**Product brief: vacuum glass lifter for an overhead crane**

**Who needs it, and why**
- Glass workshops move heavy sheets between racks, cutting tables and trucks. One person should do this with the crane they have.
- The workshop runs the lifter daily and repairs it itself.

**Sheets**
- Up to 400 kg at a vacuum of -60 kPa; sheets up to 3,210 mm wide, 2,250 mm high and 22 mm thick.
- Up to 400 kg on sheets from 2,000 mm wide, and up to 200 kg on sheets from 700 mm wide.
- Most sheets stand upright. Some lie flat on a bench, up to 1,000 mm deep. A hanging sheet is never turned over.
- It must seal on sheets that are 3 mm out of flat.
- A sheet gripped 50 mm to one side of its middle hangs within 3° of level.

**Crane**
- Hook DIN 15401 no. 2.5, 45 mm thick at its seat, on a swivel.
- The crane carries pump, tank and low-vacuum alarm, and supplies -60 to -80 kPa.
- Its G1/4 male outlet points down, 105 mm beside the hook's axis and 314 mm above the hook's seat.

**Limits**
- Lifter no heavier than 50 kg, without the hook block.
- No wider than 2,400 mm at any setting.
- No more than 1,600 mm from hook seat to the lifter's lower edge.

**Safety (EN 13155)**
- Holds at least twice the load at -60 kPa.
- The operator can read the vacuum.
- Release takes two separate actions.
- The sheet stays up for five minutes after the supply is lost.

**Use and repair**
- Indoors, with glass dust and splashed water.
- Suction points that find no glass can be shut off by hand.
- A worn suction point is changed with ordinary hand tools, with the lifter on the crane.

**Volume**
- 150 a year.

## Design

**What the glass asks for**

The largest sheet weighs 3.21 × 2.25 × 0.022 m × 2,500 kg/m³ = 397 kg, so size and rating agree. The rated 400 kg pulls down with 3,924 N, and an upright sheet is held by friction alone. At a friction of 0.6 and -60 kPa, twice the load needs 2 × 3,924 / (0.6 × 60,000) = 0.218 m² of sealed area. The 0.6 is assumed; handbooks give dry glass about 0.5.

**Four cups in one row**

Two cups would each need a sealed diameter of 373 mm, about 390 mm over the lip. Side by side they span 780 mm, so a 700 mm sheet would hang on one cup alone, with nothing to hold it if that lip leaks. Four cups need 263 mm each. I choose 290 mm sealed and 305 mm outside, so two together span 610 mm.

A two-by-two pattern would carry full load on narrower sheets and steady a flat one better. But to reach as far across a wide sheet it needs a second carrier tube of the same length. That adds 12 kg to a lifter of about 46 kg, which breaks the 50 kg limit. All four cups therefore slide on one tube. A pump, battery and tank of its own would have to fit into the remaining 4 kg, so the lifter lives on the crane's vacuum.

**Keeping the sheet level**

A single eye in the middle of the frame, 252 mm above the tube, would let a sheet gripped 50 mm off centre lean by about 10°. A two-leg sling makes a triangle that turns about the hook, 1,284 mm above the tube. The centre of mass moves 50 × 400 / 446 = 45 mm, which gives 2°. Legs of 375 mm stand 29° from plumb and carry 2.5 kN each, or up to 2.7 kN with that offset, against shackles rated at 0.63 t.

Slinging the tube itself would leave nothing to hold it against rolling. A frame above it takes that twist. With the sling lugs on the frame's bow, the swing axis would lie only 298 mm over the tube, and a flat sheet gripped 50 mm off its middle would hang 6° out of level across the row. The lugs therefore stand on two posts, with a tie between them against the sling's inward pull. That puts the axis 850 mm over the tube.

**The frame is also the manifold**

A rail and a two-part bow are both of 32 × 3 mm S355 pipe, and so are the posts and their tie. The bow's legs stand on two sleeves, centred 623 mm either side of the middle. The tube runs through these, and the space between them stays free for the inner cups. An oval ring of 18 mm bar joins the bow halves, and two 5 mm webs tie bow to rail.

With the load in the middle, each sleeve carries 2.1 kN, tube and cups included. The posts stand 218 mm from the middle, where bow and rail are 132 mm apart, so the pipes see 2.1 × 405 / 132 = 6.4 kN, or 23 MPa. In the open bay between post and leg they also bend with about 1.05 kN × 209 mm = 219 N m, or 121 MPa. The sling's inward pull on the posts adds about 26 N m to the bow, or 14 MPa. That makes 158 MPa, or about 172 with the sheet gripped 50 mm to one side, against a yield of 355. The peak lies at the posts' welds, whose fatigue life must still be worked out from the buyer's number of lifts. A post's own foot bends with about 100 N m, or 56 MPa, as the sheet leans.

The rail's bore distributes the vacuum. The bow's legs close its ends, and six welded bosses take four cup branches, gauge and valve. A separate manifold would only add joints that can leak.

**A tube that must not roll**

The glass's middle lies 68 mm in front of the tube's axis: 3,924 N × 68 mm = 267 N m. A friction lock on a 50 mm tube at 0.15 would need 267 / (0.025 × 0.15) = 71 kN of pressure, far beyond a hand screw. So each sleeve has a wing screw of tempered 42CrMo4 that ends in a 12 mm pin through both walls of sleeve and tube. One pin alone sees 267 / 0.045 = 5.9 kN, or 52 MPa in shear. In holes of 12.5 mm the pins would let the tube rock by 1° either way, so the right-hand one runs in holes of 12.1 mm, which leaves 0.2°. The tube has crossed holes, for cups facing forward or down. A screw head in a quarter-turn slot stops the tube where the holes line up.

The tube is S355, 50 × 5 mm and 2,150 mm long. With only the inner cups loaded and pushed together, it bends with 981 N × 471 mm = 462 N m, or about 70 MPa with the keyway taken off.

**Cups that slide but don't turn**

Each cup's share of the twist is 67 N m. A parallel key in the cup plate runs in a keyway on the tube and takes it. A folded saddle then only pinches the tube. Four M8 screws at 2 N m give about 5 kN, and with friction on both sides hold 2 × 5 × 0.15 = 1.5 kN along the tube.

The outer cups slide from 732 to 936 mm from the middle, the inner ones from touching one another to 502 mm. At their widest the cups span 2,177 mm, at their closest with all four in use 1,769 mm.

The lip stands 3 mm proud of the ribs on which the glass rests. Sponge buffers let each cup give way by another 2 mm. The disc inside the rubber is aluminium. Four steel ones of the same thickness would add 11 kg and break the mass limit.

**Vacuum, hoses and release**

One 8 × 14 mm hose comes down from the hook block to a non-return valve and a three-way ball valve. Four more loop from self-sealing couplings to the cups, with slack for the slides. Pulling a plug shuts off that cup. A 63 mm gauge faces the operator.

The valve lever has a tooth 2.5 mm deep in the valve plate, at suck and at release. It must be pulled out 3 mm against a spring before it turns.

**Making 150 a year**

Pipe is sawn, bent and notched with hole cutters; plates are laser-cut; sleeves and bosses are turned; the frame is MAG-welded in a jig. None of this needs costly tooling. The 600 cups and 300 end caps a year do justify rubber moulds. Valve, gauge, couplings, sling, shackles, keys and clips are bought.

**Order of building, and repair**

The port bosses are welded and tapped, and the rail washed out, before the bow closes its ends. The sleeves are reamed in line after welding. The bare tube goes through them, then the stop screws. With the tube resting in its sleeves, the close pin's holes are reamed through sleeve and tube together, once upright and once flat. Reamed apart, they would miss each other by the 0.5 mm that the tube sinks in its bore; so tube and frame stay a pair. Then come clips, wing screws, cups, end caps and fittings. The sling hangs in the hook before its shackles are bolted to the lugs, and the hoses go on last.

To change a cup, the operator turns the row flat, so that the screw heads come clear of the rail, loosens the hose tail and undoes four M8 screws from above. All four cups are the same part.

**Check against the brief**

- 400 kg at -60 kPa, twice the load: missed at the handbook's friction. Each cup presses with 4.0 kN, and 4.0 × 0.6 / 0.981 gives 2.4; the lean named below brings that to about 2.3, and a friction of 0.5 to just under 2. Gripped 50 mm off, one of two touching cups takes up to 981 + 1,962 × 50 / 305 = 1,303 N, which leaves about 1.8 even at 0.6. A grippier rubber or a support under the sheet is needed. Wet glass is to be tested, but by the handbook it fails: the factor of two then needs a friction of about 0.51 gripped at the middle and 0.69 for those two cups, and wet surfaces give 0.2 to 0.3. Glass and cups must be wiped dry, at an extra step per lift, and the load plate must ban lifting wet glass, which the buyer has yet to agree to; the 0.69 is to be shown on wiped glass.
- Largest sheet: 397 kg, within the rating once the grip is put right. Full load from 2,000 mm: met for width, 1,769 mm. 200 kg from 700 mm: met for width at the middle, 610 mm; gripped 50 mm off, the lip overhangs the edge by 5 mm, so the buyer must be asked if 45 mm will do.
- Flat sheets: the cups hold four times the load in straight pull. With one row, hanging level depends on gripping the middle, and keeps within the 3° below by 0.3° at most; to be tested.
- 3 mm out of flat: 5 mm available; to be tested.
- Within 3° of level: met along the row, 2°. Across it not yet shown: the largest flat sheet, 177 kg, gives 50 × 177 / 223 = 40 mm, and 40 / (850 + 68) is 2.5°. The close pin's play adds 0.2°, which makes 2.7°. The frame's mass above the tube adds to that and must be worked in; to be tested.
- Mass: 46 kg estimated, with 3.2 kg of it in the 1.5 m of pipe for posts and tie. That leaves 4 kg for the additions named here. A 5-litre tank takes about 0.16 m² of 2 mm steel, or 2.5 kg, which leaves about 1.5 kg for its fittings, the alarm, the filter and the plugs' locks, and hardly enough for a support under the sheet; to be weighed.
- Width: met, 2,177 of 2,400 mm. Height: met, 1,437 of 1,600 mm.
- Hook and outlet: met, with a master link 70 mm wide inside and a G1/4 coupling.
- Gauge, shutting off cups, changing a cup: met, with a 63 mm dial, a plug per cup and four M8 screws. Two-action release: met at the lever, by pull and turn; missed at the plugs, where one pull vents a loaded cup, so they need a lock.
- Glass dust: not shown. The strainers' 1.6 mm holes pass fine dust, which can hold the non-return valve open; a finer filter is needed before it.
- Five minutes without supply: if the pump fails, the crane's tank holds the sheet, but how long depends on its volume, which the buyer must give. Missed as a safeguard if the supply hose tears. Then only about 1.3 litres in rail, hoses and cups remain, which last from -80 to -60 kPa for 1.3 × 20 / 101 / 0.05 = 5 minutes at a leak of 0.05 litres a minute, and about 15 seconds at 1 litre a minute. The lifter has no tank, alarm or second circuit of its own. That keeps it light but falls short of EN 13155. A tank behind the non-return valve and an alarm must be added: with 5 litres more, the leak may reach 6.3 × 20 / 101 / 5 = 0.25 litres a minute, to be tested with worn lips. If the supply is lost at -60 kPa, that leak leaves -40, which still holds 2.3 × 40 / 60 = 1.5 times the load at a friction of 0.6. At 0.5, two touching cups gripped 50 mm off would barely hold the load itself, so the better grip is needed here too. Still to be worked out are a place for the tank clear of glass and hoses, its connection between non-return valve and three-way valve, and the alarm's type and power.
- 150 a year: met by the processes chosen.

Other trade-offs remain. A full-load sheet gripped at its middle hangs with its foot 61 / 850, or about 4°, toward the operator, since its weight lies in front of the sling; to be tested. With the lugs on the bow it would be 12°. At lift-off that foot, 1,975 mm below the swing axis, still swings in by about 140 mm and can strike the operator's legs, so the operator must stand clear until the sheet hangs still. The hazard stays open: upright sheets need a second place for the sling, nearer the glass. Gripped 400 mm above the middle, it leans about 3°. The close pin's play lets the tube rock by about 0.2° either way. With a cup pushed right back, its screw heads pass the rail with 0.5 mm, which the sleeves' play can use up; their seats must go deeper.

**A sheet that can still drop**

Tank and alarm are not yet in the model that follows. Both hold up its release, as do the cups' grip and the plugs' missing locks.

design.py (build123d, millimetres) builds the pieces and their assembly, and ends with product, the parts list, where each made piece names the folder of its shop programs. Its other words: bodies: what moves as one, the first standing still; joins: how the copies of a body hold; joints: a tree, each at 0 in the pose drawn; after: joints that move first; holds_by: the pair that keeps a setting, or hand, or load; stops: copies that meet at the end of a range; springs: their two ends; cables: drawn only; order: each copy with the way it comes from, and how far; show: about six seconds of the product at work; stands: false if it is held, hung or bolted down; mounted: what a wall, door or bench holds; comes_out: pulls right out; slack: loose by nature, but captive; tube: a soft hose that may be pinched shut; part_of: the larger machine; in_place: wound, tied or threaded where it sits; carries: the load of its use; yearly: how many are made in a year; spec: the ratings, loads, sizes and flows of such a product; turn: leaves its place by turning; drives: what moves each axis; tools: tool points with their payload. Part 1 of 3:

FILE: design.py
"""Four-cup in-line vacuum lifter for upright glass: 400 kg at -0.6 bar, hung in a crane's hook block.

X runs along the carrier tube, +Y points to the glass. Heights are counted from the tube's axis.
"""
from math import acos, atan2, cos, degrees, hypot, pi, radians, sin, sqrt, tan

from build123d import *


G14, G14_PITCH = 13.16, 1.337   # pipe thread G1/4 (ISO 228) on every port
AIR_BORE = 7

# Carrier tube
TUBE_D, TUBE_WALL, TUBE_L, TUBE_EDGE = 50, 5, 2150, 1.5
# 400 kg of 22 mm glass twists the tube with 267 N m. Each wing screw ends in a pin through both walls of tube and sleeve, with the cups upright or flat.
# One pin alone bears twice that: 105 MPa of shear, 370 of bending (yield 750) and 200 on the tube's holes (yield 355).
LOCK_X, LOCK_WAYS = 630, ((0, -1, 0), (0, 0, -1))
LOCK_PIN, LOCK_HOLE, LOCK_TIP, LOCK_NOSE = 12, 12.5, 31, 2
LOCK_FIT = 12.1                 # the right pin's holes, reamed through sleeve and tube together: the tube rocks by 0.2 degrees, not 1
# A screw's head in a slot of each sleeve stops the tilt at both ends, where the holes are in line.
STOP_X, STOP_HEAD_D, STOP_HEAD_H, STOP_L = 672, 13, 5, 8
STOP_SLOT_W, STOP_SLOT_RUN, STOP_SLOT_FLOOR = 15, 22, 17
# A parallel key (DIN 6885 A) in each cup plate runs in a keyway along the tube's back. Twice a cup's 67 N m loads its flank with 37 MPa.
KEY_W, KEY_L, KEY_SEAT, KEYWAY_W, KEYWAY_DEPTH = 6, 70, 3.5, 6.4, 3
KEY_SEAT_W = KEY_W - 0.04                       # P9: the key is pressed in
CAP_L, CAP_FLOOR = 105, 10
CAP_GRIP = 3                                    # stretched 6%, a cap holds about 800 N
CAP_MOUTH_D, CAP_NECK_D, CAP_FLARE_D, CAP_FLARE_L = 55, 64, 76, 18
WRAP_T = 0.8
CLIP_W, CLIP_T = 12, 0.8        # band of the worm-drive clips

# Bow frame: the rated load gives about 175 MPa at most in bow, rail, ring and posts (S355), and 110 in the plates (S235)
PIPE_D, PIPE_WALL = 32, 3
RAIL_Z = 80
LEG_X, BOW_CORNER_Z, BOW_SLOPE, BOW_R = 635, 172, 5.5, 90
BOW_RUN, BOW_FLAT = 515, 30
FLAT_T, FLAT_W, FLAT_TAPER = 2 * PIPE_WALL, pi * (PIPE_D - PIPE_WALL) / 2 + PIPE_WALL, 1.2 * PIPE_D
RAIL_END, COPE_X = LEG_X - 7, LEG_X - 0.2
RING_BAR, RING_R, RING_STRAIGHT, RING_GAP = 18, 47, 62, 1
RING_Z = RAIL_Z + PIPE_D / 2 + RING_BAR / 2 + RING_R + RING_STRAIGHT / 2
RING_OUT, RING_CROWN = RING_R + RING_BAR / 2, RING_Z + RING_STRAIGHT / 2
RING_CUTTER, RING_NOTCH_D = 114.3, 114.25       # a 4 1/2 inch hole cutter notches the bow to the ring
WEB_T, WEB_END = 5, 192
LUG_T, LUG_X, LUG_Z, LUG_R, LUG_HOLE, LUG_FOOT = 10, 218, 808, 20, 13, 48
POST_TOP, TIE_Z = 780, 738      # the posts put the swing axis 850 above the tube, so that a flat sheet hangs level
COPE_TRIM, COPE_GAP = 7, 0.2    # their coped ends, like the rail's
SLEEVE_D, SLEEVE_BORE, SLEEVE_L, SLEEVE_X, SLEEVE_EDGE = 60.3, 51, 130, 623, 0.8     # reamed in line after welding
LEG_SEAT, LEG_SEAT_D, LEG_VENT, WING_SEAT = 27, PIPE_D + 0.4, 4, 28.5
WING_BOSS_D, WING_BOSS_L, BOSS_EDGE = 24, 18, 0.5
WING_THREAD, WING_PITCH, WING_THREAD_L, WING_TAPPED = 14, 1.5, 13, 15.5              # M14 x 1.5
WING_RELIEF_D, WING_RELIEF_W = 11.8, 3
WING_HEAD_D, WING_TOP_D, WING_HEAD_H, WING_SPAN, WING_H, WING_T = 20, 16, 14, 44, 24, 4        # the wings pass the fourth cup's clip when the cups lie flat
WING_SLOT_W, WING_FOOT, WING_PIN_D, WING_PIN_L, WING_PIN_Z = 4.2, 4, 3, 16, 9        # the wings are let into the head and pinned
WING_SCREW_L = WING_SEAT + WING_BOSS_L + LOCK_TIP
WING_TURN = (-55, -15)
GUSSET_T, GUSSET_X, GUSSET_NOTCH = 8, 560, 4
SHEET_T, SHEET_R = 3, 3         # sheet of strap and valve plate, and its folds
STRAP_X, STRAP_W, STRAP_FRONT, STRAP_TOP, STRAP_FOOT = 588, 20, 44, 82, 12
PORT_LEAN, PORT_BOSS_D, PORT_TO = 60, 20, 30
PORT_PILOT_D, PORT_PILOT_L, PORT_HOLE = 17, 5, 17.1
PORT_FROM = PIPE_D / 2 - PORT_PILOT_L
BRANCH_X = (-520, -157, 157, 520)
BRANCH_TURN = (180, 197, -18, 208)
SERVICE_X = 328                 # ports of the gauge (left) and the valve (right)
PORTS_X = sorted((*BRANCH_X, -SERVICE_X, SERVICE_X))
TAG_T, RIVET_D, RIVET_HOLE, RIVET_IN = 1, 3, 3.1, 6
TYPE_PLATE, TYPE_PLATE_AT = (44, 28), (-92, 182)
LOAD_PLATE, LOAD_PLATE_AT = (76, 28), (126, 172)
HOSE_CLIP_AT, HOSE_CLIP_REACH = (-130, 166), 18

# Cup carriers
CUP_X = (-765, -300, 270, 735)  # where the four slides are set
PLATE_W, PLATE_H, PLATE_T, PLATE_R = 88, 194, 8, 3
SCREW_X, SADDLE_SCREW_Z, CUP_SCREW_Z = 31, 52, 82
PLATE_Y = sqrt((TUBE_D / 2) ** 2 - (KEYWAY_W / 2) ** 2)         # the plate lies on the keyway's edges
# The key takes the torque; the saddle only holds the plate on the tube and keeps it from sliding. Its flanges stand clear of the plate, so the screws set the force:
# 2 N m over the drag of their patch press the tube with 5 kN (260 MPa in the saddle), which holds 1.5 kN along it at a friction of 0.15.
SADDLE_H, SADDLE_T, SADDLE_FOLD, SADDLE_HOLE, SADDLE_SCREW_L = 138, 4, 7.5, 9, 16
SADDLE_GAP, SADDLE_PLAY, SADDLE_FLAT = 2, 0.3, 4.6
WASHER_SEAT_D, WASHER_SEAT = 21, 1                              # the cup screws' heads pass behind the rail
BUSH_D, BUSH_BORE, BUSH_L, BUSH_HOLE, BUSH_EDGE = 12, 8.4, 11.5, 12.5, 0.3
# Four buffers of sponge rubber, squeezed by a quarter, hold a cup forward with about 35 N; 170 N push it right back.
BUFFER_D, BUFFER_BORE, BUFFER_T, BUFFER_ROOM, FLOAT = 24, 11.5, 6, 28, 2
SADDLE_WASHER_D, SADDLE_WASHER_T, CUP_WASHER_D, CUP_WASHER_T = 28, 3, 20, 2

# Suction cups: z = 0 is the back of the disc, the glass lies at -z
# The lip seals at 290 mm: 5.3 kN at the working -0.8 bar, and 4 kN at -0.6, below which nothing may be lifted.
# At a friction of 0.6 a cup then holds 3.2 and 2.4 times its 100 kg.
CUP_D, DISC_D, DISC_T, SKIN = 305, 240, 12, 2.5
BEAD_R, BEAD_W, BEAD_H, RECESS_D = 126, 6, 1.5, 130
FACE_Z = -DISC_T - SKIN
RIB_H, RIB_W, RIB_RADII, CHANNEL_W = 2, 6, (24, 48, 72, 110), 6
LIP_Z, LIP_T = FACE_Z - RIB_H - 3, 3
PORT_AT, SPIGOT_D, SPIGOT_TOP, SPIGOT_CLIP_Z = (-65, -65), 24, 27, 15
DISC_PORT_D, SPIGOT_BORE, SPIGOT_SQUEEZE = 14, 8.5, 0.8
PIN_MARK_AT, PIN_MARK_D = (-85, 46), 8
STRAINER_D, STRAINER_T, STRAINER_LIP, STRAINER_OPEN = 18, 1, 1, 16
FUNNEL_D, FUNNEL_TOP = 12, FACE_Z + STRAINER_LIP + STRAINER_T + 2
TAIL_D, TAIL_WALL, TAIL_R, TAIL_BEND, TAIL_IN, TAIL_OUT, TAIL_FOOT = 9, 1, 14, 60, 22, 30, 6
TAIL_BEAD_D, TAIL_BEAD_L = 10, 2                                # behind the clip at either end
TAIL_TURN = (-80, -115, -50, -100)                              # the fourth is turned only a little inward, clear of the wing screw with the cups flat
DISC_Y = PLATE_Y + WASHER_SEAT + BUSH_L
GLASS_Y = DISC_Y - LIP_Z
HANG = CUP_D / 2                # the tube's axis above the floor, with the hoist right down

# Fittings, valve and gauge
HOSE_D, HOSE_BORE, THREAD_L = 14, 8, 10
EAR_CLIP_BORE, EAR_CLIP_AT = 13.4, 14
BRANCH_RISE, BRANCH_REACH, SERVICE_RISE, SERVICE_REACH, RISER_STEP, RISER_TOP = 22, 17, 12, 22, 44, 12
COUPLING_L, PLUG_NECK, BARB_L, CHECK_L = 65, 13, 25, 14
VALVE_RISE, VALVE_HALF, BALL_R, VALVE_SEAT, VALVE_TURN = 27, 22, 9, 24, 90
VALVE_PLATE, VALVE_NECK, VALVE_NUT_T, STEM_D, STEM_FLATS, LEVER_Z, LEVER_T, HUB_H = 96, 14, 3, 8, 6, 31, 7, 13
# Release takes two actions (EN 13155): the lever's tooth lies 2.5 deep in the plate, and the lever turns only when pulled out against its spring, with 7 to 11 N.
# A knock of 200 N on the lever's tip bends the tooth with 160 MPa.
TOOTH_D, TOOTH_L, TOOTH_AT, TOOTH_HOLE, LEVER_LIFT, HUB_FLOOR = 5, 6.5, 20, 5.4, 3, 3
SPRING_D, SPRING_WIRE, SPRING_COILS, SPRING_FREE, STEM_WASHER_D, STEM_WASHER_T = 10.4, 0.8, 3, 14, 12, 1
STEM_TOP = LEVER_Z + HUB_H - STEM_WASHER_T
SPRING_L = STEM_TOP - LEVER_Z - HUB_FLOOR
# The valve plate's top edge is folded back and screwed under a tab on the bow.
FLANGE_SHORT, FLANGE_LONG, TAB_W, TAB_L, TAB_HOLE = 20, 48, 36, 28, 6.6
TAB_SCREW_PITCH, TAB_SCREW_Y = 18, 34
GAUGE_D, GAUGE_RISE, GAUGE_FRONT, DIAL_Z, NEEDLE_AT, NEEDLE_SWING = 63, 35, 16, 9, 171, 216

# Sling
SHACKLE_BAR, SHACKLE_GAP, SHACKLE_L, SHACKLE_EYE, SHACKLE_PIN = 10, 17, 48, 22, 12
SHACKLE_BOLT_L, SHACKLE_THREAD_L, SPACER_T = 65, 30, 3
ROPE_D, EYE_R, EYE_L, THIMBLE_T, FERRULE_L = 8, 18, 44, 1.5, 40
EYE_KNEE = 20                   # radius at which the rope leaves the ferrule
EYE_IN, STRAND = EYE_R - ROPE_D / 2 - THIMBLE_T, ROPE_D / 2 + 0.1
LINK_BAR, LINK_W, LINK_H, LINK_Z, LINK_SPREAD = 14, 70, 110, 1229, 24    # master link 110 x 70 inside
HOOK_TURN = -35

# The crane's hook block
BOWL_R, HOOK_NECK, HOOK_SHANK, HOOK_HEAD = 31.5, 128, 42, 205   # hook DIN 15401 no. 2.5
LATCH_Y, LATCH_Z, LATCH_W, LATCH_TIP = -31, 110, 46, (-16, -59)
BOWL_Z = LINK_Z + LINK_H / 2 + BOWL_R
SHEAVE_Z, GUARD_R, GUARD_HALF, FALL_Y, CHEEK_IN, CHEEK_T, CHEEK_W = 1686, 138, 30, 120, 48, 16, 84
CROSSHEAD_Z, CROSSHEAD_H = BOWL_Z + HOOK_NECK + 40, 64
GUARD_BAND_T, GUARD_BAND_TOP = 5, 35
OUTLET_X, OUTLET_Z, OUTLET_H = 105, 1598, 16
FALL_D, FALL_Z, FALL_L = 11, 2140, 60           # the two falls of the hoist rope and the feed hose, where they run on up to the crane

UP = (Align.CENTER, Align.CENTER, Align.MIN)
DOWN = (Align.CENTER, Align.CENTER, Align.MAX)
CUT = Mode.SUBTRACT


def half_section(points):
    """A closed outline of (radius, z), to be revolved about Z."""
    with BuildSketch(Plane.XZ, mode=Mode.PRIVATE) as outline:
        Polygon(*points, align=None)
    return outline.sketch


def hexagon(flats, plane=Plane.XY):
    with BuildSketch(plane, mode=Mode.PRIVATE) as outline:
        RegularPolygon(flats / 2, 6, major_radius=False)
    return outline.sketch


def screw_places(z):
    return [(sx * SCREW_X, sz * z) for sz in (1, -1) for sx in (-1, 1)]


def rivet_places(size, at=(0, 0)):
    return [(at[0] + side * (size[0] / 2 - RIVET_IN), at[1]) for side in (-1, 1)]


# ---------------------------------------------------------------- bow frame
BOW_TANGENT = BOW_R * tan(radians(90 - BOW_SLOPE) / 2)
BOW_WAY = Vector(-cos(radians(BOW_SLOPE)), sin(radians(BOW_SLOPE)))


def on_bow(run, off=0.0):
    """(x, z) at a distance along the bow's straight, and so far above its centre line."""
    point = Vector(LEG_X, BOW_CORNER_Z) + BOW_WAY * (BOW_TANGENT + run) + Vector(BOW_WAY.Y, -BOW_WAY.X) * off
    return point.X, point.Y


def bow_skin(x, side):
    """Height of the bow's upper (1) or lower (-1) line at x."""
    return BOW_CORNER_Z + (LEG_X - x) * tan(radians(BOW_SLOPE)) + side * PIPE_D / 2 / cos(radians(BOW_SLOPE))


def make_bow():
    """One half of the bow: bent pipe, pressed shut at the top and coped to the ring."""
    def across(run):
        x, z = on_bow(run)
        return Plane((x, 0, z), x_dir=(BOW_WAY.Y, 0, -BOW_WAY.X), z_dir=(BOW_WAY.X, 0, BOW_WAY.Y))

    round_run = BOW_RUN - BOW_FLAT - FLAT_TAPER
    with BuildPart() as bow:
        with BuildLine(Plane.XZ) as path:
            leg = Line((LEG_X, LEG_SEAT), (LEG_X, BOW_CORNER_Z - BOW_TANGENT))
            knee = TangentArc(leg @ 1, on_bow(0), tangent=(0, 1))
            Line(knee @ 1, on_bow(round_run))
        with BuildSketch(Plane((LEG_X, 0, LEG_SEAT))):
            Circle(PIPE_D / 2)
            Circle(PIPE_D / 2 - PIPE_WALL, mode=CUT)
        sweep(path=path.line)
        with BuildSketch(across(round_run)):
            Circle(PIPE_D / 2)
        with BuildSketch(across(BOW_RUN - BOW_FLAT)):
            SlotOverall(FLAT_W, FLAT_T)
        loft(ruled=True)
        with BuildSketch(across(round_run)):
            Circle(PIPE_D / 2 - PIPE_WALL)
        with BuildSketch(across(BOW_RUN - BOW_FLAT)):
            SlotOverall(FLAT_W - FLAT_T, 0.2)
        loft(ruled=True, mode=CUT)
        with BuildSketch(across(BOW_RUN - BOW_FLAT)):
            SlotOverall(FLAT_W, FLAT_T)
        extrude(amount=BOW_FLAT)
        with BuildSketch(Plane.XZ):
            with Locations((0, RING_CROWN)):
                Circle(RING_NOTCH_D / 2)
        extrude(amount=PIPE_D, both=True, mode=CUT)
    return bow.part


def make_rail():
    """The lower rail is the vacuum manifold; the bow's legs close its coped ends."""
    with BuildPart() as rail:
        with BuildSketch(Plane.YZ):
            Circle(PIPE_D / 2)
            Circle(PIPE_D / 2 - PIPE_WALL, mode=CUT)
        extrude(amount=RAIL_END, both=True)
        with Locations((-COPE_X, 0), (COPE_X, 0)):
            Cylinder(PIPE_D / 2, 2 * PIPE_D, mode=CUT)
        with Locations(*[Location((x, 0, 0), (PORT_LEAN, 0, 0)) for x in PORTS_X]):
            Cylinder(PORT_HOLE / 2, PIPE_D, align=UP, mode=CUT)
    return rail.part


def make_port_boss():
    """Its pilot stands in the rail's hole, and its shoulder on the rail."""
    with BuildPart() as boss:
        Cylinder(PORT_PILOT_D / 2, PORT_PILOT_L, align=UP)
        with Locations((0, 0, PORT_PILOT_L)):
            Cylinder(PORT_BOSS_D / 2, PORT_TO - PIPE_D / 2, align=UP)
        rims = boss.edges().filter_by(GeomType.CIRCLE).sort_by(Axis.Z)
        chamfer([rims[0], rims[-1]], BOSS_EDGE)
        Hole(G14 / 2)           # G1/4
    return boss.part


def make_ring():
    """Oval eye of round bar, butt-welded in one flank."""
    half = RING_STRAIGHT / 2
    with BuildPart() as ring:
        with BuildLine() as path:
            Line((RING_R, RING_GAP / 2), (RING_R, half))
            CenterArc((0, half), RING_R, 0, 180)
            Line((-RING_R, half), (-RING_R, -half))
            CenterArc((0, -half), RING_R, 180, 180)
            Line((RING_R, -half), (RING_R, -RING_GAP / 2))
        with BuildSketch(Plane((RING_R, RING_GAP / 2, 0), z_dir=(0, 1, 0))):
            Circle(RING_BAR / 2)
        sweep(path=path.line)
    return ring.part


def web_outline():
    foot = RAIL_Z + PIPE_D / 2
    flat, taper = on_bow(BOW_RUN - BOW_FLAT, -FLAT_W / 2), on_bow(BOW_RUN - BOW_FLAT - FLAT_TAPER, -PIPE_D / 2)
    nose = flat[1] + (flat[0] - RING_OUT) * tan(radians(BOW_SLOPE))
    return [(RING_OUT, foot), (WEB_END, foot), (WEB_END, bow_skin(WEB_END, -1)), taper, flat, (RING_OUT, nose)]


def web(side, holes):
    with BuildPart() as plate:
        with BuildSketch():
            Polygon(*[(side * x, z) for x, z in web_outline()[::side]], align=None)
        extrude(amount=WEB_T)
        for place, d in holes:
            with Locations(place):
                Hole(d / 2)
    return plate.part


CLIP_SCREW_AT = (HOSE_CLIP_AT[0], HOSE_CLIP_AT[1] + HOSE_CLIP_REACH)


def make_left_web():
    return web(-1, [(CLIP_SCREW_AT, 5), *[(p, RIVET_HOLE) for p in rivet_places(TYPE_PLATE, TYPE_PLATE_AT)]])


def make_right_web():
    return web(1, [(p, RIVET_HOLE) for p in rivet_places(LOAD_PLATE, LOAD_PLATE_AT)])


def tag(size):
    with BuildPart() as plate:
        with BuildSketch():
            RectangleRounded(*size, 2)
            with Locations(*rivet_places(size)):
                Circle((RIVET_D + 0.2) / 2, mode=CUT)
        extrude(amount=TAG_T)
    return plate.part


def make_type_plate():
    return tag(TYPE_PLATE)


def make_load_plate():
    return tag(LOAD_PLATE)


POST_FOOT = bow_skin(LUG_X, 0)


def make_post():
    """Raises a lug over the bow: coped and drained at its foot, slotted at its top. Origin where its axis meets the bow's."""
    with BuildPart() as post:
        with BuildSketch(Plane.XY.offset(COPE_TRIM)):
            Circle(PIPE_D / 2)
            Circle(PIPE_D / 2 - PIPE_WALL, mode=CUT)
        extrude(amount=POST_TOP - POST_FOOT - COPE_TRIM)
        with Locations(Location((0, 0, COPE_GAP), (0, 90 + BOW_SLOPE, 0))):
            Cylinder(PIPE_D / 2, 2 * PIPE_D, mode=CUT)
        with Locations(Location((0, 0, PIPE_D / 2), (90, 0, 0))):
            Cylinder(LEG_VENT / 2, 2 * PIPE_D, mode=CUT)
        with Locations((0, 0, LUG_Z - LUG_FOOT - POST_FOOT)):
            Box(2 * PIPE_D, LUG_T + 0.4, 2 * PIPE_D, align=UP, mode=CUT)
    return post.part


def make_tie():
    """Holds the posts apart against the sling's inward pull; vented below for welding."""
    with BuildPart() as tie:
        with BuildSketch(Plane.YZ):
            Circle(PIPE_D / 2)
            Circle(PIPE_D / 2 - PIPE_WALL, mode=CUT)
        extrude(amount=LUG_X - COPE_TRIM, both=True)
        with Locations((COPE_GAP - LUG_X, 0), (LUG_X - COPE_GAP, 0)):
            Cylinder(PIPE_D / 2, 2 * PIPE_D, mode=CUT)
        Cylinder(LEG_VENT / 2, PIPE_D, align=DOWN, mode=CUT)
    return tie.part


def make_lug():
    """Sling lug with its origin in the shackle's hole; its foot stands in the post's slot."""
    with BuildPart() as lug:
        with BuildSketch():
            Circle(LUG_R)
            Rectangle(2 * LUG_R, LUG_FOOT, align=(Align.CENTER, Align.MAX))
        extrude(amount=LUG_T)
        Hole(LUG_HOLE / 2)
    return lug.part


STOP_SLOT_END = (STOP_SLOT_W - STOP_HEAD_D) / 2     # the centre of the slot's round end lies so far short of the screw's


def sleeve(side):
    """Bearing of the carrier tube, with spot faces for the bow's leg, which it vents for welding, and the wing screw's boss.

    The stop screw's slot runs a quarter turn, from the top to the back."""
    x, lock, stop = (side * (place - SLEEVE_X) for place in (LEG_X, LOCK_X, STOP_X))
    with BuildPart() as bush:
        with BuildSketch(Plane.YZ):
            Circle(SLEEVE_D / 2)
            Circle(SLEEVE_BORE / 2, mode=CUT)
        extrude(amount=SLEEVE_L / 2, both=True)
        chamfer(bush.edges().filter_by(GeomType.CIRCLE), SLEEVE_EDGE)
        with Locations((x, 0, LEG_SEAT)):
            Cylinder(LEG_SEAT_D / 2, 10, align=UP, mode=CUT)
            Cylinder(LEG_VENT / 2, 10, align=DOWN, mode=CUT)
        with Locations(Location((lock, -WING_SEAT, 0), (90, 0, 0))):
            Cylinder((WING_BOSS_D + 0.4) / 2, 10, align=UP, mode=CUT)
            Cylinder((LOCK_FIT if side > 0 else LOCK_HOLE) / 2, 2 * SLEEVE_D, align=DOWN, mode=CUT)
        for out, along in (((0, 0, 1), (0, 1, 0)), ((0, 1, 0), (0, 0, 1))):
            with BuildSketch(Plane((stop, 0, 0), x_dir=along, z_dir=out).offset(STOP_SLOT_FLOOR)):
                with Locations(((STOP_SLOT_END + STOP_SLOT_RUN) / 2, 0)):
                    SlotCenterToCenter(STOP_SLOT_RUN - STOP_SLOT_END, STOP_SLOT_W)
            extrude(amount=SLEEVE_D / 2, mode=CUT)
    return bush.part


def make_left_sleeve():
    return sleeve(-1)


def make_right_sleeve():
    return sleeve(1)


def make_wing_boss():
    with BuildPart() as boss:
        Cylinder(WING_BOSS_D / 2, WING_BOSS_L, align=UP)
        chamfer(boss.edges().filter_by(GeomType.CIRCLE), BOSS_EDGE)
        Hole(LOCK_HOLE / 2)
        with Locations((0, 0, WING_BOSS_L)):
            Cylinder(WING_THREAD / 2, WING_TAPPED, align=DOWN, mode=CUT)        # M14 x 1.5
    return boss.part


def make_valve_tab():
    """Welded to the front of the bow; origin between the screws, which have play for the frame's error."""
    with BuildPart() as tab:
        with BuildSketch() as outline:
            with Locations((0, TAB_SCREW_Y - PIPE_D / 2)):
                Rectangle(TAB_W, TAB_L, align=(Align.CENTER, Align.MAX))
            fillet(outline.vertices().group_by(Axis.Y)[0], PLATE_R)
        extrude(amount=WEB_T)
        with GridLocations(TAB_SCREW_PITCH, 0, 2, 1):
            Hole(TAB_HOLE / 2)
    return tab.part


def make_gusset():
    """Fills the corner between sleeve, leg and rail."""
    width, height = LEG_X - PIPE_D / 2 - GUSSET_X, RAIL_Z - PIPE_D / 2 - SLEEVE_D / 2
    with BuildPart() as gusset:
        with BuildSketch():
            with BuildLine():
                Polyline((0, 0), (width, 0), (width, height), (0, height))
                ThreePointArc((0, height), (GUSSET_NOTCH, height / 2), (0, 0))
            make_face()
        extrude(amount=GUSSET_T)
    return gusset.part


STRAP_TOP_LEG = STRAP_FRONT - PIPE_D / 2
STRAP_FOOT_LEG = STRAP_FRONT - sqrt((SLEEVE_D / 2) ** 2 - STRAP_FOOT ** 2)


def make_strap():
    """Bent flat that braces the rail against the front of the sleeve; origin in its lower outer corner."""
    height, t = STRAP_TOP - STRAP_FOOT, SHEET_T
    with BuildPart() as strap:
        with BuildSketch(Plane.YZ) as section:
            Polygon((0, 0), (STRAP_FOOT_LEG, 0), (STRAP_FOOT_LEG, t), (t, t), (t, height - t), (STRAP_TOP_LEG, height - t),
                    (STRAP_TOP_LEG, height), (0, height), align=None)
            fillet(section.vertices().group_by(Axis.X)[1], SHEET_R)
            fillet(section.vertices().group_by(Axis.X)[0], SHEET_R + t)
        extrude(amount=STRAP_W / 2, both=True)
    return strap.part


def make_wing_screw():
    """Locking pin of the tilt; z = 0 bears on the boss. Its thread only bites once the pin is in the tube's hole, so it can't be tightened beside it."""
    pin, crest, relief, tip = LOCK_PIN / 2, WING_THREAD / 2, WING_RELIEF_D / 2, -WING_SCREW_L
    with BuildPart() as screw:
        revolve(half_section([(0, tip), (pin - LOCK_NOSE, tip), (pin, tip + LOCK_NOSE), (pin, -WING_THREAD_L), (crest, crest - pin - WING_THREAD_L),
                              (crest, -WING_RELIEF_W), (relief, -WING_RELIEF_W), (relief, 0),
                              (WING_HEAD_D / 2, 0), (WING_TOP_D / 2, WING_HEAD_H), (0, WING_HEAD_H)]), Axis.Z)
        with Locations((0, 0, WING_FOOT)):
            Box(2 * WING_HEAD_D, WING_SLOT_W, WING_HEAD_H, align=UP, mode=CUT)
        with Locations(Location((0, 0, WING_PIN_Z), (90, 0, 0))):
            Cylinder(WING_PIN_D / 2, 2 * WING_HEAD_D, mode=CUT)
    return screw.part


def make_wing():
    """Both wings in one plate; y runs along the screw."""
    tip, root = WING_SPAN / 2, WING_TOP_D / 2
    half = [(root + 1, WING_FOOT), (tip, WING_HEAD_H), (tip, WING_H), (root + 3, WING_H), (root - 2, WING_HEAD_H)]
    with BuildPart() as wing:
        with BuildSketch() as outline:
            Polygon(*half, *[(-x, y) for x, y in reversed(half)], align=None)
            fillet(outline.vertices().filter_by(lambda v: abs(v.X) > root + 2), 4)
        extrude(amount=WING_T)
        with Locations((0, WING_PIN_Z)):
            Hole(WING_PIN_D / 2)
    return wing.part


def make_wing_pin():
    """Spring pin ISO 8752."""
    with BuildPart() as pin:
        Cylinder(WING_PIN_D / 2, WING_PIN_L)
        Hole(WING_PIN_D / 2 - 0.6)
    return pin.part


# ---------------------------------------------------------------- carrier tube
CLIP_X = SLEEVE_X - SLEEVE_L / 2 - CLIP_W / 2 - 0.3
INNER_END = CLIP_X - CLIP_W / 2 - PLATE_W / 2                   # the middle of a carrier at the ends of its travel
OUTER_START, OUTER_END = SLEEVE_X + (SLEEVE_L + PLATE_W) / 2, TUBE_L / 2 + CAP_FLOOR - CAP_L - PLATE_W / 2
KEYWAYS = [(start - PLATE_W / 2, end + PLATE_W / 2)             # from centre to centre of their round ends; the tube stays whole in the sleeves
           for start, end in ((-OUTER_END, -OUTER_START), (-INNER_END, INNER_END), (OUTER_START, OUTER_END))]


def make_tube():
    with BuildPart() as tube:
        with BuildSketch(Plane.YZ):
            Circle(TUBE_D / 2)
            Circle(TUBE_D / 2 - TUBE_WALL, mode=CUT)
        extrude(amount=TUBE_L / 2, both=True)
        chamfer(tube.edges().filter_by(GeomType.CIRCLE).group_by(SortBy.RADIUS)[-1], TUBE_EDGE)
        with BuildSketch(Plane.XZ.offset(KEYWAY_DEPTH - TUBE_D / 2)):
            for start, end in KEYWAYS:
                with Locations(((start + end) / 2, 0)):
                    SlotCenterToCenter(end - start, KEYWAY_W)
        extrude(amount=-TUBE_WALL, mode=CUT)
        for x, hole in ((-LOCK_X, LOCK_HOLE), (LOCK_X, LOCK_FIT)):
            with Locations(*[Plane((x, 0, 0), z_dir=way) for way in LOCK_WAYS]):
                Cylinder(hole / 2, 2 * TUBE_D, mode=CUT)
        with Locations((-STOP_X, 0), (STOP_X, 0)):
            Cylinder(8 / 2, TUBE_D, align=UP, mode=CUT)         # M8
    return tube.part


def make_end_cap():
    """Rubber bumper, hand grip and stop of the outer carrier; z = 0 lies on the tube's end, and the bore is stretched over the tube."""
    mouth, neck, bore = CAP_FLOOR - CAP_L, CAP_FLOOR - CAP_FLARE_L, (TUBE_D - CAP_GRIP) / 2
    with BuildPart() as cap:
        with BuildSketch(Plane.XZ):
            with BuildLine():
                Polyline((CAP_NECK_D / 2, neck), (CAP_MOUTH_D / 2, mouth), (TUBE_D / 2 + 0.5, mouth), (bore, mouth + 4), (bore, 0), (0, 0),
                         (0, CAP_FLOOR - 4), (bore, CAP_FLOOR - 4), (bore + 4, CAP_FLOOR), (CAP_FLARE_D / 2 - 1, CAP_FLOOR),
                         (CAP_FLARE_D / 2, CAP_FLOOR - 1), (CAP_FLARE_D / 2, CAP_FLOOR - 4))
                RadiusArc((CAP_FLARE_D / 2, CAP_FLOOR - 4), (CAP_NECK_D / 2, neck), -24)
            make_face()
        revolve(axis=Axis.Z)
    return cap.part


def make_wrap():
    """Cloth tape wound round the cap's shank."""
    mouth, neck = CAP_FLOOR - CAP_L, CAP_FLOOR - CAP_FLARE_L
    with BuildPart() as wrap:
        revolve(half_section([(CAP_MOUTH_D / 2, mouth), (CAP_MOUTH_D / 2 + WRAP_T, mouth), (CAP_NECK_D / 2 + WRAP_T, neck), (CAP_NECK_D / 2, neck)]), Axis.Z)
    return wrap.part


def make_tube_clip():
    """Worm-drive clip DIN 3017, drawn tight on the tube beside a sleeve."""
    r = TUBE_D / 2
    with BuildPart() as clip:
        Cylinder(r + CLIP_T, CLIP_W)
        with Locations((r + 4, 0)):
            Box(9, 16, CLIP_W)
        extrude(hexagon(7, Plane((r + 4.6, 8, 0), z_dir=(0, 1, 0))), amount=7)
        Hole(r)
    return clip.part


# ---------------------------------------------------------------- cup carriers and cups
def make_cup_plate():
    with BuildPart() as plate:
        with BuildSketch():
            RectangleRounded(PLATE_W, PLATE_H, PLATE_R)
        extrude(amount=PLATE_T)
        with Locations(*screw_places(CUP_SCREW_Z)):
            Hole(BUSH_HOLE / 2)
        with Locations(*screw_places(SADDLE_SCREW_Z)):
            Hole(8 / 2)         # M8
        with BuildSketch(Plane.XY.offset(PLATE_T)):
            with Locations(*screw_places(CUP_SCREW_Z)):
                Circle(WASHER_SEAT_D / 2)
        extrude(amount=-WASHER_SEAT, mode=CUT)
        with BuildSketch(Plane.XY.offset(PLATE_T)):
            SlotOverall(KEY_L, KEY_SEAT_W)
        extrude(amount=-KEY_SEAT, mode=CUT)
    return plate.part


def make_key():
    with BuildPart() as key:
        with BuildSketch():
            SlotOverall(KEY_L, KEY_W)
        extrude(amount=KEY_W)
    return key.part


SADDLE_HALF = TUBE_D / 2 + SADDLE_PLAY         # slack, it slides on the galvanised tube; drawn down, its sides close in
SADDLE_R = SADDLE_HALF - SADDLE_FLAT / 2
SADDLE_SEAT = PLATE_Y - SADDLE_GAP


def make_saddle():
    """Strap of four folds, with its origin on the tube's axis."""
    side, crown, t, half = SADDLE_HALF, TUBE_D / 2, SADDLE_T, SADDLE_H / 2
    with BuildPart() as saddle:
        with BuildSketch(Plane.YZ) as section:
            right = [(side, crown), (side, -SADDLE_SEAT), (half, -SADDLE_SEAT), (half, t - SADDLE_SEAT), (side + t, t - SADDLE_SEAT), (side + t, crown + t)]
            Polygon(*right, *[(-y, z) for y, z in reversed(right)], align=None)
            folds = section.vertices().filter_by(lambda v: abs(v.X) < half - 1).group_by(Axis.Y)
            for corners, radius in zip(folds, (SADDLE_FOLD + t, SADDLE_FOLD, SADDLE_R, SADDLE_R + t)):
                fillet(section.vertices().filter_by(lambda v: any(v.distance(corner) < 0.01 for corner in corners)), radius)
        extrude(amount=PLATE_W / 2, both=True)
        fillet(saddle.edges().filter_by(Axis.Z).filter_by(lambda e: abs(e.center().Y) > half - 1), PLATE_R)
        with Locations(*screw_places(SADDLE_SCREW_Z)):
            Hole(SADDLE_HOLE / 2)
    return saddle.part


def ring_of(outside, bore, height):
    with BuildPart() as ring:
        Cylinder(outside / 2, height, align=UP)
        Hole(bore / 2)
    return ring.part


def make_bush():
    """Takes the cup screw's clamping force, and lets the cup float in the plate."""
    with BuildPart() as bush:
        Cylinder(BUSH_D / 2, BUSH_L, align=UP)
        chamfer(bush.edges().filter_by(GeomType.CIRCLE), BUSH_EDGE)
        Hole(BUSH_BORE / 2)
    return bush.part


def make_buffer():
    """Soft spring between plate and disc, as cut."""
    return ring_of(BUFFER_D, BUFFER_BORE, BUFFER_T)


def make_saddle_washer():
    return ring_of(SADDLE_WASHER_D, 9, SADDLE_WASHER_T)


def make_shackle_spacer():
    return ring_of(25, 13, SPACER_T)


def make_cup_washer():
    return ring_of(CUP_WASHER_D, 8.4, CUP_WASHER_T)


def make_holder_washer():
    return ring_of(10, 5.3, 1)


def make_disc():
    with BuildPart() as disc:
        Cylinder(DISC_D / 2, DISC_T, align=DOWN)
        with Locations(*screw_places(CUP_SCREW_Z)):
            Hole(8 / 2)         # M8
        with Locations(PORT_AT):
            Hole(DISC_PORT_D / 2)
    return disc.part


def make_cup():
    """Rubber vulcanised round the disc: sealing lip, ribs that the glass rests on, and the hose spigot."""
    rim, edge = CUP_D / 2, BEAD_R + BEAD_W / 2
    with BuildPart() as cup:
        with BuildSketch(Plane.XZ):
            with BuildLine():
                Polyline((0, SKIN), (BEAD_R - BEAD_W / 2, SKIN))
                ThreePointArc((BEAD_R - BEAD_W / 2, SKIN), (BEAD_R, SKIN + BEAD_H), (edge, SKIN))
                Line((edge, SKIN), (edge + 1, -3))
                RadiusArc((edge + 1, -3), (rim, LIP_Z + LIP_T), 60)
                Polyline((rim, LIP_Z + LIP_T), (rim, LIP_Z), (rim - 4, LIP_Z))
                RadiusArc((rim - 4, LIP_Z), (BEAD_R + 2, -10), -60)     # the lip's underside
                Polyline((BEAD_R + 2, -10), (BEAD_R - 1, FACE_Z), (0, FACE_Z), (0, SKIN))
            make_face()
        revolve(axis=Axis.Z)
        with BuildSketch(Plane.XY.offset(FACE_Z)):
            for radius in reversed(RIB_RADII):
                Circle(radius + RIB_W / 2)
                Circle(radius - RIB_W / 2, mode=CUT)
            for angle in range(0, 180, 45):
                Rectangle(DISC_D, CHANNEL_W, rotation=angle, mode=CUT)
        extrude(amount=-RIB_H)
        Cylinder(DISC_D / 2, DISC_T, align=DOWN, mode=CUT)
        with Locations(PORT_AT):
            Cylinder(SPIGOT_D / 2, SPIGOT_TOP, align=UP)
            Cylinder(DISC_PORT_D / 2, DISC_T, align=DOWN)
            Hole(SPIGOT_BORE / 2)
        with Locations((*PORT_AT, FACE_Z)):
            Cylinder(STRAINER_OPEN / 2, STRAINER_LIP, align=UP, mode=CUT)
        with Locations((*PORT_AT, FACE_Z + STRAINER_LIP)):      # the strainer sits behind a lip, over a funnel to the bore
            Cylinder(STRAINER_D / 2 - 0.25, STRAINER_T, align=UP, mode=CUT)
        with Locations((*PORT_AT, FUNNEL_TOP)):
            Cone(FUNNEL_D / 2, SPIGOT_BORE / 2, FUNNEL_TOP - FACE_Z - STRAINER_LIP - STRAINER_T, align=DOWN, mode=CUT)
        with BuildSketch():
            Circle(RECESS_D / 2)
            with Locations(*screw_places(CUP_SCREW_Z)):
                Circle(BUFFER_ROOM / 2)
            with Locations(PIN_MARK_AT):
                Circle(PIN_MARK_D / 2)
        extrude(amount=SKIN, mode=CUT)
    return cup.part


def make_strainer():
    with BuildPart() as strainer:
        Cylinder(STRAINER_D / 2, STRAINER_T, align=UP)
        Hole(0.8)
        for ring in (1, 2):
            with PolarLocations(2.2 * ring, 6 * ring):
                Hole(0.8)
    return strainer.part


TAIL_END = Pos(TAIL_R, 0, TAIL_IN) * Rot(0, TAIL_BEND, 0) * Pos(-TAIL_R, 0, TAIL_OUT)


def make_hose_tail():
    """Bent tube from the cup's spigot to the hose, with a bead at each end."""
    with BuildPart() as tail:
        with BuildLine(Plane.XZ) as path:
            Line((0, 0), (0, TAIL_IN))
            bend = CenterArc((TAIL_R, TAIL_IN), TAIL_R, 180 - TAIL_BEND, TAIL_BEND)
            PolarLine(bend @ 0, TAIL_OUT, 90 - TAIL_BEND)
        with BuildSketch():
            Circle(TAIL_D / 2)
            Circle(TAIL_D / 2 - TAIL_WALL, mode=CUT)
        sweep(path=path.line)
        with BuildSketch(Plane.XY, Plane(TAIL_END).offset(-TAIL_BEAD_L)):
            Circle(TAIL_BEAD_D / 2)
            Circle(TAIL_D / 2 - TAIL_WALL / 2, mode=CUT)
        extrude(amount=TAIL_BEAD_L)
    return tail.part


def make_spigot_clip():
    """Band and screw of the worm-drive clip, drawn tight: with the tail it squeezes the spigot's wall by 14%."""
    r = SPIGOT_D / 2 - SPIGOT_SQUEEZE
    with BuildPart() as clip:
        Cylinder(r + CLIP_T, CLIP_W)
        with Locations((r + 4, 9)):
            Box(8, 2, 8)
        with Locations((r + 0.5, 5.5)):
            Box(4, 7, 4)
        extrude(hexagon(7, Plane((r + 4.6, 10, 0), z_dir=(0, 1, 0))), amount=6)
        Hole(r)
    return clip.part


def make_clip_housing():
    r = SPIGOT_D / 2 - SPIGOT_SQUEEZE
    with BuildPart() as housing:
        with Locations((r + 4.5, 0)):
            Box(10, 16, CLIP_W + 1)
        fillet(housing.edges().filter_by(Axis.Y).group_by(Axis.X)[-1], 4.5)
        add(make_spigot_clip(), mode=CUT)
        Hole(r)
    return housing.part


def make_hose_end():
    """The length of vacuum hose that is stretched over a barb and squeezed by its clip."""
    return ring_of(HOSE_D, HOSE_BORE, BARB_L)


def make_ear_clip():
    """As pinched: over a 9 mm barb it squeezes the hose's wall by a fifth."""
    with BuildPart() as clip:
        with BuildSketch():
            Circle(EAR_CLIP_BORE / 2 + 0.6)
            with Locations((HOSE_D / 2 + 2, 0)):
                RectangleRounded(5, 6, 1.2)
            Circle(EAR_CLIP_BORE / 2, mode=CUT)
        extrude(amount=3.5, both=True)
    return clip.part


def make_hose_holder():
    """P-clip that holds the supply hose on the left web; origin under its screw."""
    centre = (-HOSE_CLIP_REACH, HOSE_D / 2 + 1)
    with BuildPart() as holder:
        with BuildSketch(Plane.YZ):
            with Locations(centre):
                Circle(HOSE_D / 2 + 1)
            Polygon((centre[0], 0), (6, 0), (6, 2), (centre[0], 2), align=None)
            with Locations(centre):
                Circle(HOSE_D / 2, mode=CUT)
        extrude(amount=6, both=True)
        Hole(5.3 / 2)
    return holder.part


# ---------------------------------------------------------------- fittings, valve and gauge
def make_branch_elbow():
    """G1/4 male both ends; origin where the bores meet."""
    with BuildPart() as elbow:
        extrude(hexagon(17, Plane.YZ.offset(-10)), amount=10 + BRANCH_REACH)
        Cylinder(8, BRANCH_RISE, align=DOWN)
        Cylinder(G14 / 2, BRANCH_RISE + THREAD_L, align=DOWN)
        Cylinder(AIR_BORE / 2, BRANCH_RISE + THREAD_L, align=DOWN, mode=CUT)
        with Locations(Plane.YZ):
            Cylinder(G14 / 2, BRANCH_REACH + THREAD_L, align=UP)
            Cylinder(AIR_BORE / 2, BRANCH_REACH + THREAD_L, align=UP, mode=CUT)
        with Locations((0, 0, 2)):
            Cylinder(AIR_BORE / 2, 12, align=DOWN, mode=CUT)
    return elbow.part


def make_street_elbow():
    """Malleable iron, G1/4 male into the rail and female along +x."""
    with BuildPart() as elbow:
        Sphere(11.5)
        Cylinder(9.5, SERVICE_RISE, align=DOWN)
        Cylinder(G14 / 2, SERVICE_RISE + THREAD_L, align=DOWN)
        with Locations(Plane.YZ):
            Cylinder(10.5, SERVICE_REACH, align=UP)
        with Locations(Plane.YZ.offset(SERVICE_REACH)):
            Cylinder(12, 6, align=DOWN)
            Cylinder(G14 / 2, THREAD_L + 2, align=DOWN, mode=CUT)
            Cylinder(AIR_BORE / 2, SERVICE_REACH + 4, align=DOWN, mode=CUT)
        Cylinder(AIR_BORE / 2 - 0.2, SERVICE_RISE + THREAD_L, align=DOWN, mode=CUT)
    return elbow.part


def make_riser_elbow():
    """Union elbow, G1/4 male toward -x and female upward: once it is aimed, its nut locks it on a cone seat."""
    nose = RISER_STEP - SERVICE_REACH
    with BuildPart() as elbow:
        with Locations((0, 0, RISER_TOP)):
            Cylinder(9.5, RISER_TOP + 9, align=DOWN)
        fillet(elbow.edges().sort_by(Axis.Z)[0], 5)
        extrude(hexagon(22, Plane.YZ.offset(-nose)), amount=11)
        with Locations(Plane.YZ):
            Cylinder(G14 / 2, nose + THREAD_L, align=DOWN)
            Cylinder(AIR_BORE / 2, nose + THREAD_L, align=DOWN, mode=CUT)
        with Locations((0, 0, RISER_TOP)):
            Cylinder(G14 / 2, THREAD_L + 1, align=DOWN, mode=CUT)
            Cylinder(AIR_BORE / 2 + 0.5, RISER_TOP + 4, align=DOWN, mode=CUT)
    return elbow.part


def make_coupling():
    """Quick coupling DN 7.2 with G1/4 female at z = 0; it shuts when its plug is pulled."""
    with BuildPart() as coupling:
        extrude(hexagon(20), amount=20)
        revolve(half_section([(0, 20), (9.5, 20), (9.5, 32), (10.5, 32), (11.5, 34), (11.5, 50), (10.7, 51), (11.5, 52), (11.5, 54),
                              (10.7, 55), (11.5, 56), (11.5, 58), (10.7, 59), (11.5, 60), (11.5, COUPLING_L - 1), (10.5, COUPLING_L), (0, COUPLING_L)]), Axis.Z)
        Hole(AIR_BORE / 2)
        Cylinder(G14 / 2, THREAD_L + 2, align=UP, mode=CUT)
        with Locations((0, 0, COUPLING_L)):
            Cylinder(5, 20, align=DOWN, mode=CUT)
    return coupling.part


def make_plug():
    """The coupling's plug with a barb for 8 mm hose; z = 0 at the coupling's mouth."""
    tip = PLUG_NECK + BARB_L
    barbs = [p for z in (tip - 18, tip - 12, tip - 6) for p in ((4, z), (4.5, z))]
    with BuildPart() as plug:
        revolve(half_section([(3, -20), (5, -20), (5, PLUG_NECK - 4), (7, PLUG_NECK - 4), (7, PLUG_NECK), (4, PLUG_NECK), *barbs, (3.8, tip), (3, tip)]), Axis.Z)
    return plug.part


def make_check_valve():
    # Non-return valve in a G1/4 double nipple, which shuts if the supply fails
    with BuildPart() as nipple:
        extrude(hexagon(19), amount=CHECK_L)
        with Locations((0, 0, CHECK_L / 2)):
            Cylinder(G14 / 2, CHECK_L + 2 * THREAD_L)
        Hole(AIR_BORE / 2)
    return nipple.part


def make_vent():
    # Sintered filter, G1/4, that lets clean air in on release
    with BuildPart() as vent:
        extrude(hexagon(16), amount=5)
        revolve(half_section([(0, 5), (7, 5), (5.5, 18), (0, 18)]), Axis.Z)
        Cylinder(G14 / 2, THREAD_L - 2, align=DOWN)
        Hole(AIR_BORE / 2)
    return vent.part


def make_valve_body():
    """Three-way ball valve: supply at -x, air at +x, the frame below (-y); the stem points to +z."""
    # The body lies behind its plate
    with BuildPart() as valve:
        Box(30, 30, 30)
        fillet(valve.edges().filter_by(Axis.Z), 5)
        extrude(hexagon(21, Plane.YZ), amount=VALVE_HALF, both=True)
        extrude(hexagon(19, Plane.XZ), amount=VALVE_RISE)
        Cylinder(11, VALVE_SEAT, align=UP)
        Cylinder(VALVE_NECK / 2, LEVER_Z - 1, align=UP)
        with Locations(Plane.XZ):
            Cylinder(G14 / 2, VALVE_RISE + THREAD_L, align=UP)
            Cylinder(AIR_BORE / 2, VALVE_RISE + THREAD_L, align=UP, mode=CUT)
        with Locations(Plane.YZ):
            Cylinder(AIR_BORE / 2, 2 * VALVE_HALF, mode=CUT)
        with Locations(Plane.YZ.offset(VALVE_HALF), Plane.ZY.offset(VALVE_HALF)):
            Cylinder(G14 / 2, THREAD_L + 1, align=DOWN, mode=CUT)
        Sphere(BALL_R + 0.05, mode=CUT)
        Cylinder(STEM_D / 2 + 0.05, LEVER_Z, align=UP, mode=CUT)
        with BuildSketch(Plane.XY.offset(15.9)):        # room for the stem's stop, a quarter turn
            Polygon((-1.5, -1.5), (8, -1.5), (8, 3), (3, 8), (-1.5, 8), align=None)
        extrude(amount=4.2, mode=CUT)
    return valve.part


def make_valve_ball():
    """Ball with an L bore, and its stem."""
    with BuildPart() as ball:
        Sphere(BALL_R)
        Cylinder(STEM_D / 2, LEVER_Z, align=UP)
        with BuildSketch(Plane.XY.offset(LEVER_Z)):
            Circle(STEM_D / 2)
            Rectangle(STEM_FLATS, STEM_D, mode=Mode.INTERSECT)
        extrude(amount=STEM_TOP - LEVER_Z)
        with Locations((5, 0, 18)):
            Box(4, 3, 4)
        with BuildLine() as way:
            FilletPolyline((-BALL_R - 1, 0), (0, 0), (0, -BALL_R - 1), radius=4)
        with BuildSketch(Plane.YZ.offset(-BALL_R - 1)):
            Circle(AIR_BORE / 2)
        sweep(path=way.line, mode=CUT)
        with Locations((0, 0, STEM_TOP)):
            Hole(4 / 2, 10)
    return ball.part


def make_valve_lever():
    """Pull-to-turn lever: it slides on the stem's flats, and the spring in its hub keeps its tooth in the plate."""
    with BuildPart() as lever:
        with BuildSketch():
            Circle(10)
            Polygon((-7, 6), (7, 6), (3.5, 38), (-3.5, 38), align=None)
            with Locations((0, 38)):
                Circle(3.5)
        extrude(amount=LEVER_T)
        chamfer(lever.faces().sort_by(Axis.Z)[-1].edges(), 1.5)
        Cone(9, 7.5, HUB_H, align=UP)
        with Locations((0, TOOTH_AT)):
            Cylinder(TOOTH_D / 2, TOOTH_L, align=DOWN)
        chamfer(lever.edges().sort_by(Axis.Z)[0], 0.3)
        with BuildSketch():
            Circle(STEM_D / 2 + 0.05)
            Rectangle(STEM_FLATS + 0.1, 2 * STEM_D, mode=Mode.INTERSECT)
        extrude(amount=HUB_FLOOR, mode=CUT)
        with Locations((0, 0, HUB_H)):
            CounterBoreHole(SPRING_D / 2 + 0.2, STEM_WASHER_D / 2 + 0.1, STEM_WASHER_T + LEVER_LIFT, HUB_H - HUB_FLOOR)
    return lever.part


def make_lever_spring():
    return ring_of(SPRING_D, SPRING_D - 2 * SPRING_WIRE, SPRING_L)


def make_stem_washer():
    return ring_of(STEM_WASHER_D, 4.3, STEM_WASHER_T)


def valve_face():
    """Holes for the valve's neck, and for the lever's tooth at suck and at release."""
    with BuildSketch(mode=Mode.PRIVATE) as holes:
        Circle((VALVE_NECK + 0.3) / 2)
        with PolarLocations(TOOTH_AT, 2, 90, VALVE_TURN, endpoint=True):
            Circle(TOOTH_HOLE / 2)
    return holes.sketch


def make_valve_plate():
    """Carries the valve and catches its lever; z = 0 is its back."""
    half, t = VALVE_PLATE / 2, SHEET_T
    with BuildPart() as plate:
        with BuildSketch(Plane.YZ) as section:
            Polygon((-half, 0), (half - t, 0), (half - t, t - FLANGE_LONG), (half, t - FLANGE_LONG), (half, t), (-half, t), align=None)
            fillet(section.vertices().group_by(Axis.X)[1].sort_by(Axis.Y)[-1], SHEET_R)
            fillet(section.vertices().group_by(Axis.X)[-1].sort_by(Axis.Y)[-1], SHEET_R + t)
        extrude(amount=half, both=True)
        fillet(plate.edges().filter_by(Axis.Z).group_by(Axis.Y)[0], 2)
        with BuildSketch(Plane.XZ):
            Polygon((-half, t - FLANGE_SHORT), (-half, t - FLANGE_LONG), (half - TAB_W, t - FLANGE_LONG), align=None)
        extrude(amount=-half, mode=CUT)
        extrude(valve_face(), amount=t, mode=CUT)
        with Locations(*[Plane(at, z_dir=(0, 1, 0)) for at in FLANGE_SCREWS]):
            Hole(5 / 2, t)      # M5
    return plate.part


def make_valve_nut():
    with BuildPart() as nut:
        extrude(hexagon(19), amount=VALVE_NUT_T)
        Hole(VALVE_NECK / 2)
    return nut.part


def make_gauge_case():
    """63 mm gauge, 0 to -1 bar, with a G1/4 stem below (EN 837-1)."""
    r = GAUGE_D / 2
    with BuildPart() as case:
        revolve(half_section([(0, -14), (r - 3, -14), (r - 0.5, -11), (r - 0.5, GAUGE_FRONT - 7), (r + 2, GAUGE_FRONT - 7), (r + 2, GAUGE_FRONT - 3),
                              (r - 3.5, GAUGE_FRONT), (r - 4.5, GAUGE_FRONT), (r - 4.5, DIAL_Z - 1), (0, DIAL_Z - 1)]), Axis.Z)
        with Locations(Plane.XZ.offset(GAUGE_RISE)):
            Box(14, 14, 8, align=DOWN)
            Cylinder(G14 / 2, THREAD_L, align=UP)
        with Locations(Plane.XZ.offset(GAUGE_RISE + THREAD_L)):
            Cylinder(1.5, 15, align=DOWN, mode=CUT)
        with Locations((0, 0, DIAL_Z)):
            Hole(1.05, 8)
    return case.part


def make_gauge_dial():
    with BuildPart() as dial:
        Cylinder(GAUGE_D / 2 - 4.5, 1, align=DOWN)
        Hole(1.5)
        with BuildSketch():
            with PolarLocations(22, 11, -45, 270, endpoint=True):
                Rectangle(6, 0.9)
            with PolarLocations(23.5, 10, -31.5, 243, endpoint=True):
                Rectangle(3, 0.6)
        extrude(amount=-0.4, mode=CUT)
    return dial.part


def make_gauge_window():
    with BuildPart() as window:
        Cylinder(GAUGE_D / 2 - 4.5, 2, align=DOWN)
    return window.part


def make_gauge_needle():
    with BuildPart() as needle:
        with BuildSketch(Plane.XY.offset(1)):
            Circle(2.5)
            Polygon((-8, -1.6), (22, -0.4), (22, 0.4), (-8, 1.6), align=None)
        extrude(amount=0.8)
        with Locations((0, 0, 1)):
            Cylinder(1, 9, align=DOWN)
    return needle.part


# ---------------------------------------------------------------- sling
def make_shackle():
    """Bolt-type D shackle; origin on the pin, the crown toward +z."""
    half = (SHACKLE_GAP + SHACKLE_BAR) / 2
    spring = SHACKLE_L - SHACKLE_GAP / 2
    with BuildPart() as shackle:
        with BuildLine(Plane.YZ) as path:
            Line((half, 8), (half, spring))
            CenterArc((0, spring), half, 0, 180)
            Line((-half, spring), (-half, 8))
        with BuildSketch(Plane((0, half, 8))):
            Circle(SHACKLE_BAR / 2 - 0.1)
        sweep(path=path.line)
        with Locations(Plane.XZ.offset(half), Plane.XZ.offset(-half)):
            Cylinder(SHACKLE_EYE / 2, SHACKLE_BAR)
        with Locations(Plane.XZ):
            Hole(SHACKLE_PIN / 2 + 0.15)
    return shackle.part


EYE_FLANK = sqrt((STRAND + EYE_KNEE) ** 2 + EYE_L ** 2 - (EYE_R + EYE_KNEE) ** 2)
EYE_FLARE = degrees(atan2(EYE_R + EYE_KNEE, EYE_FLANK) - atan2(STRAND + EYE_KNEE, EYE_L))

def eye_path(plane, tail):
    """Centre line of a rope eye about the plane's origin: the dead strand, round the crown, and on along the live one."""
    flare = radians(EYE_FLARE)
    crown = Vector(EYE_R * cos(flare), EYE_R * sin(flare))
    knee = Vector(STRAND + EYE_KNEE * (1 - cos(flare)), EYE_L - EYE_KNEE * sin(flare))
    left = lambda p: Vector(-p.X, p.Y)
    with BuildLine(mode=Mode.PRIVATE) as path:
        Line((-STRAND, EYE_L + FERRULE_L), (-STRAND, EYE_L))
        TangentArc((-STRAND, EYE_L), left(knee), tangent=(0, -1))
        Line(left(knee), left(crown))
        ThreePointArc(left(crown), (0, -EYE_R), crown)
        Line(crown, knee)
        TangentArc((STRAND, EYE_L), knee, tangent=(0, -1))
        Line((STRAND, EYE_L), (STRAND, tail))
    return [plane * edge for edge in path.edges()]


def sling_places():
    """Where the right leg's shackle, lower eye and upper eye lie; the left leg is the same, turned half round."""
    spread = radians(LINK_SPREAD)
    link = Rot(0, 0, HOOK_TURN)
    bar = (link * Pos((LINK_W + LINK_BAR) / 2 * sin(spread), 0, LINK_Z - (LINK_H - LINK_W) / 2 - (LINK_W + LINK_BAR) / 2 * cos(spread))).position
    along_bar = (link * Pos(cos(spread), 0, sin(spread))).position
    hole = Vector(LUG_X, 0, LUG_Z)
    way = (bar - hole).normalized()
    in_lug = Vector(way.X, 0, way.Z).normalized()
    pin = hole + in_lug * (LUG_HOLE - SHACKLE_PIN) / 2
    shackle = Plane(pin, x_dir=Vector(0, 1, 0).cross(in_lug), z_dir=in_lug)
    seat = pin + in_lug * SHACKLE_L
    for _ in range(4):                          # the live strand runs straight from ferrule to ferrule
        side, top_side = Vector(0, 1, 0).cross(way).normalized(), way.cross(along_bar).normalized()
        lower, upper = seat + way * (EYE_IN - 0.3), bar - way * (EYE_IN - LINK_BAR / 2 - 0.3)
        way = (upper + top_side * STRAND - lower - side * STRAND).normalized()
    side, top_side = Vector(0, 1, 0).cross(way).normalized(), way.cross(along_bar).normalized()
    length = (upper - lower).dot(way)
    upper = lower + side * STRAND + way * length - top_side * STRAND
    return Location(shackle), Location(Plane(lower, x_dir=side, z_dir=way)), Location(Plane(upper, x_dir=top_side, z_dir=-way)), length


SHACKLE_AT, LOWER_EYE_AT, UPPER_EYE_AT, ROPE_L = sling_places()


def make_rope():
    """One leg of 8 mm wire rope with an eye at each end; origin in the lower eye."""
    upper = LOWER_EYE_AT.inverse() * UPPER_EYE_AT
    edges = eye_path(Location(Plane.XZ), ROPE_L / 2) + eye_path(upper * Location(Plane.XZ), ROPE_L / 2)
    with BuildPart() as rope:
        with BuildSketch(Plane((-STRAND, 0, EYE_L + FERRULE_L))):
            Circle(ROPE_D / 2)
        sweep(path=Wire(edges))
    return rope.part


def make_thimble():
    flare = radians(EYE_FLARE)
    crown = Vector(EYE_R * cos(flare), EYE_R * sin(flare))
    tip = crown + Vector(-sin(flare), cos(flare)) * (EYE_FLANK - 8)
    with BuildPart() as thimble:
        with BuildLine(Plane.XZ) as path:
            Line((tip.X, tip.Y), (crown.X, crown.Y))
            ThreePointArc((crown.X, crown.Y), (0, -EYE_R), (-crown.X, crown.Y))
            Line((-crown.X, crown.Y), (-tip.X, tip.Y))
        with BuildSketch(Plane((tip.X, 0, tip.Y), x_dir=(cos(flare), 0, sin(flare)), z_dir=(sin(flare), 0, -cos(flare)))):
            Circle(ROPE_D / 2 + THIMBLE_T)
            Circle(ROPE_D / 2, mode=CUT)
            Rectangle(ROPE_D, 2 * ROPE_D, align=(Align.MIN, Align.CENTER), mode=CUT)
        sweep(path=path.line)
    return thimble.part


def make_ferrule():
    with BuildPart() as ferrule:
        with BuildSketch(Plane.XY.offset(EYE_L)):
            Ellipse(10.5, 8.5)
            with Locations((-STRAND, 0), (STRAND, 0)):
                Circle(ROPE_D / 2, mode=CUT)
        extrude(amount=FERRULE_L)
    return ferrule.part
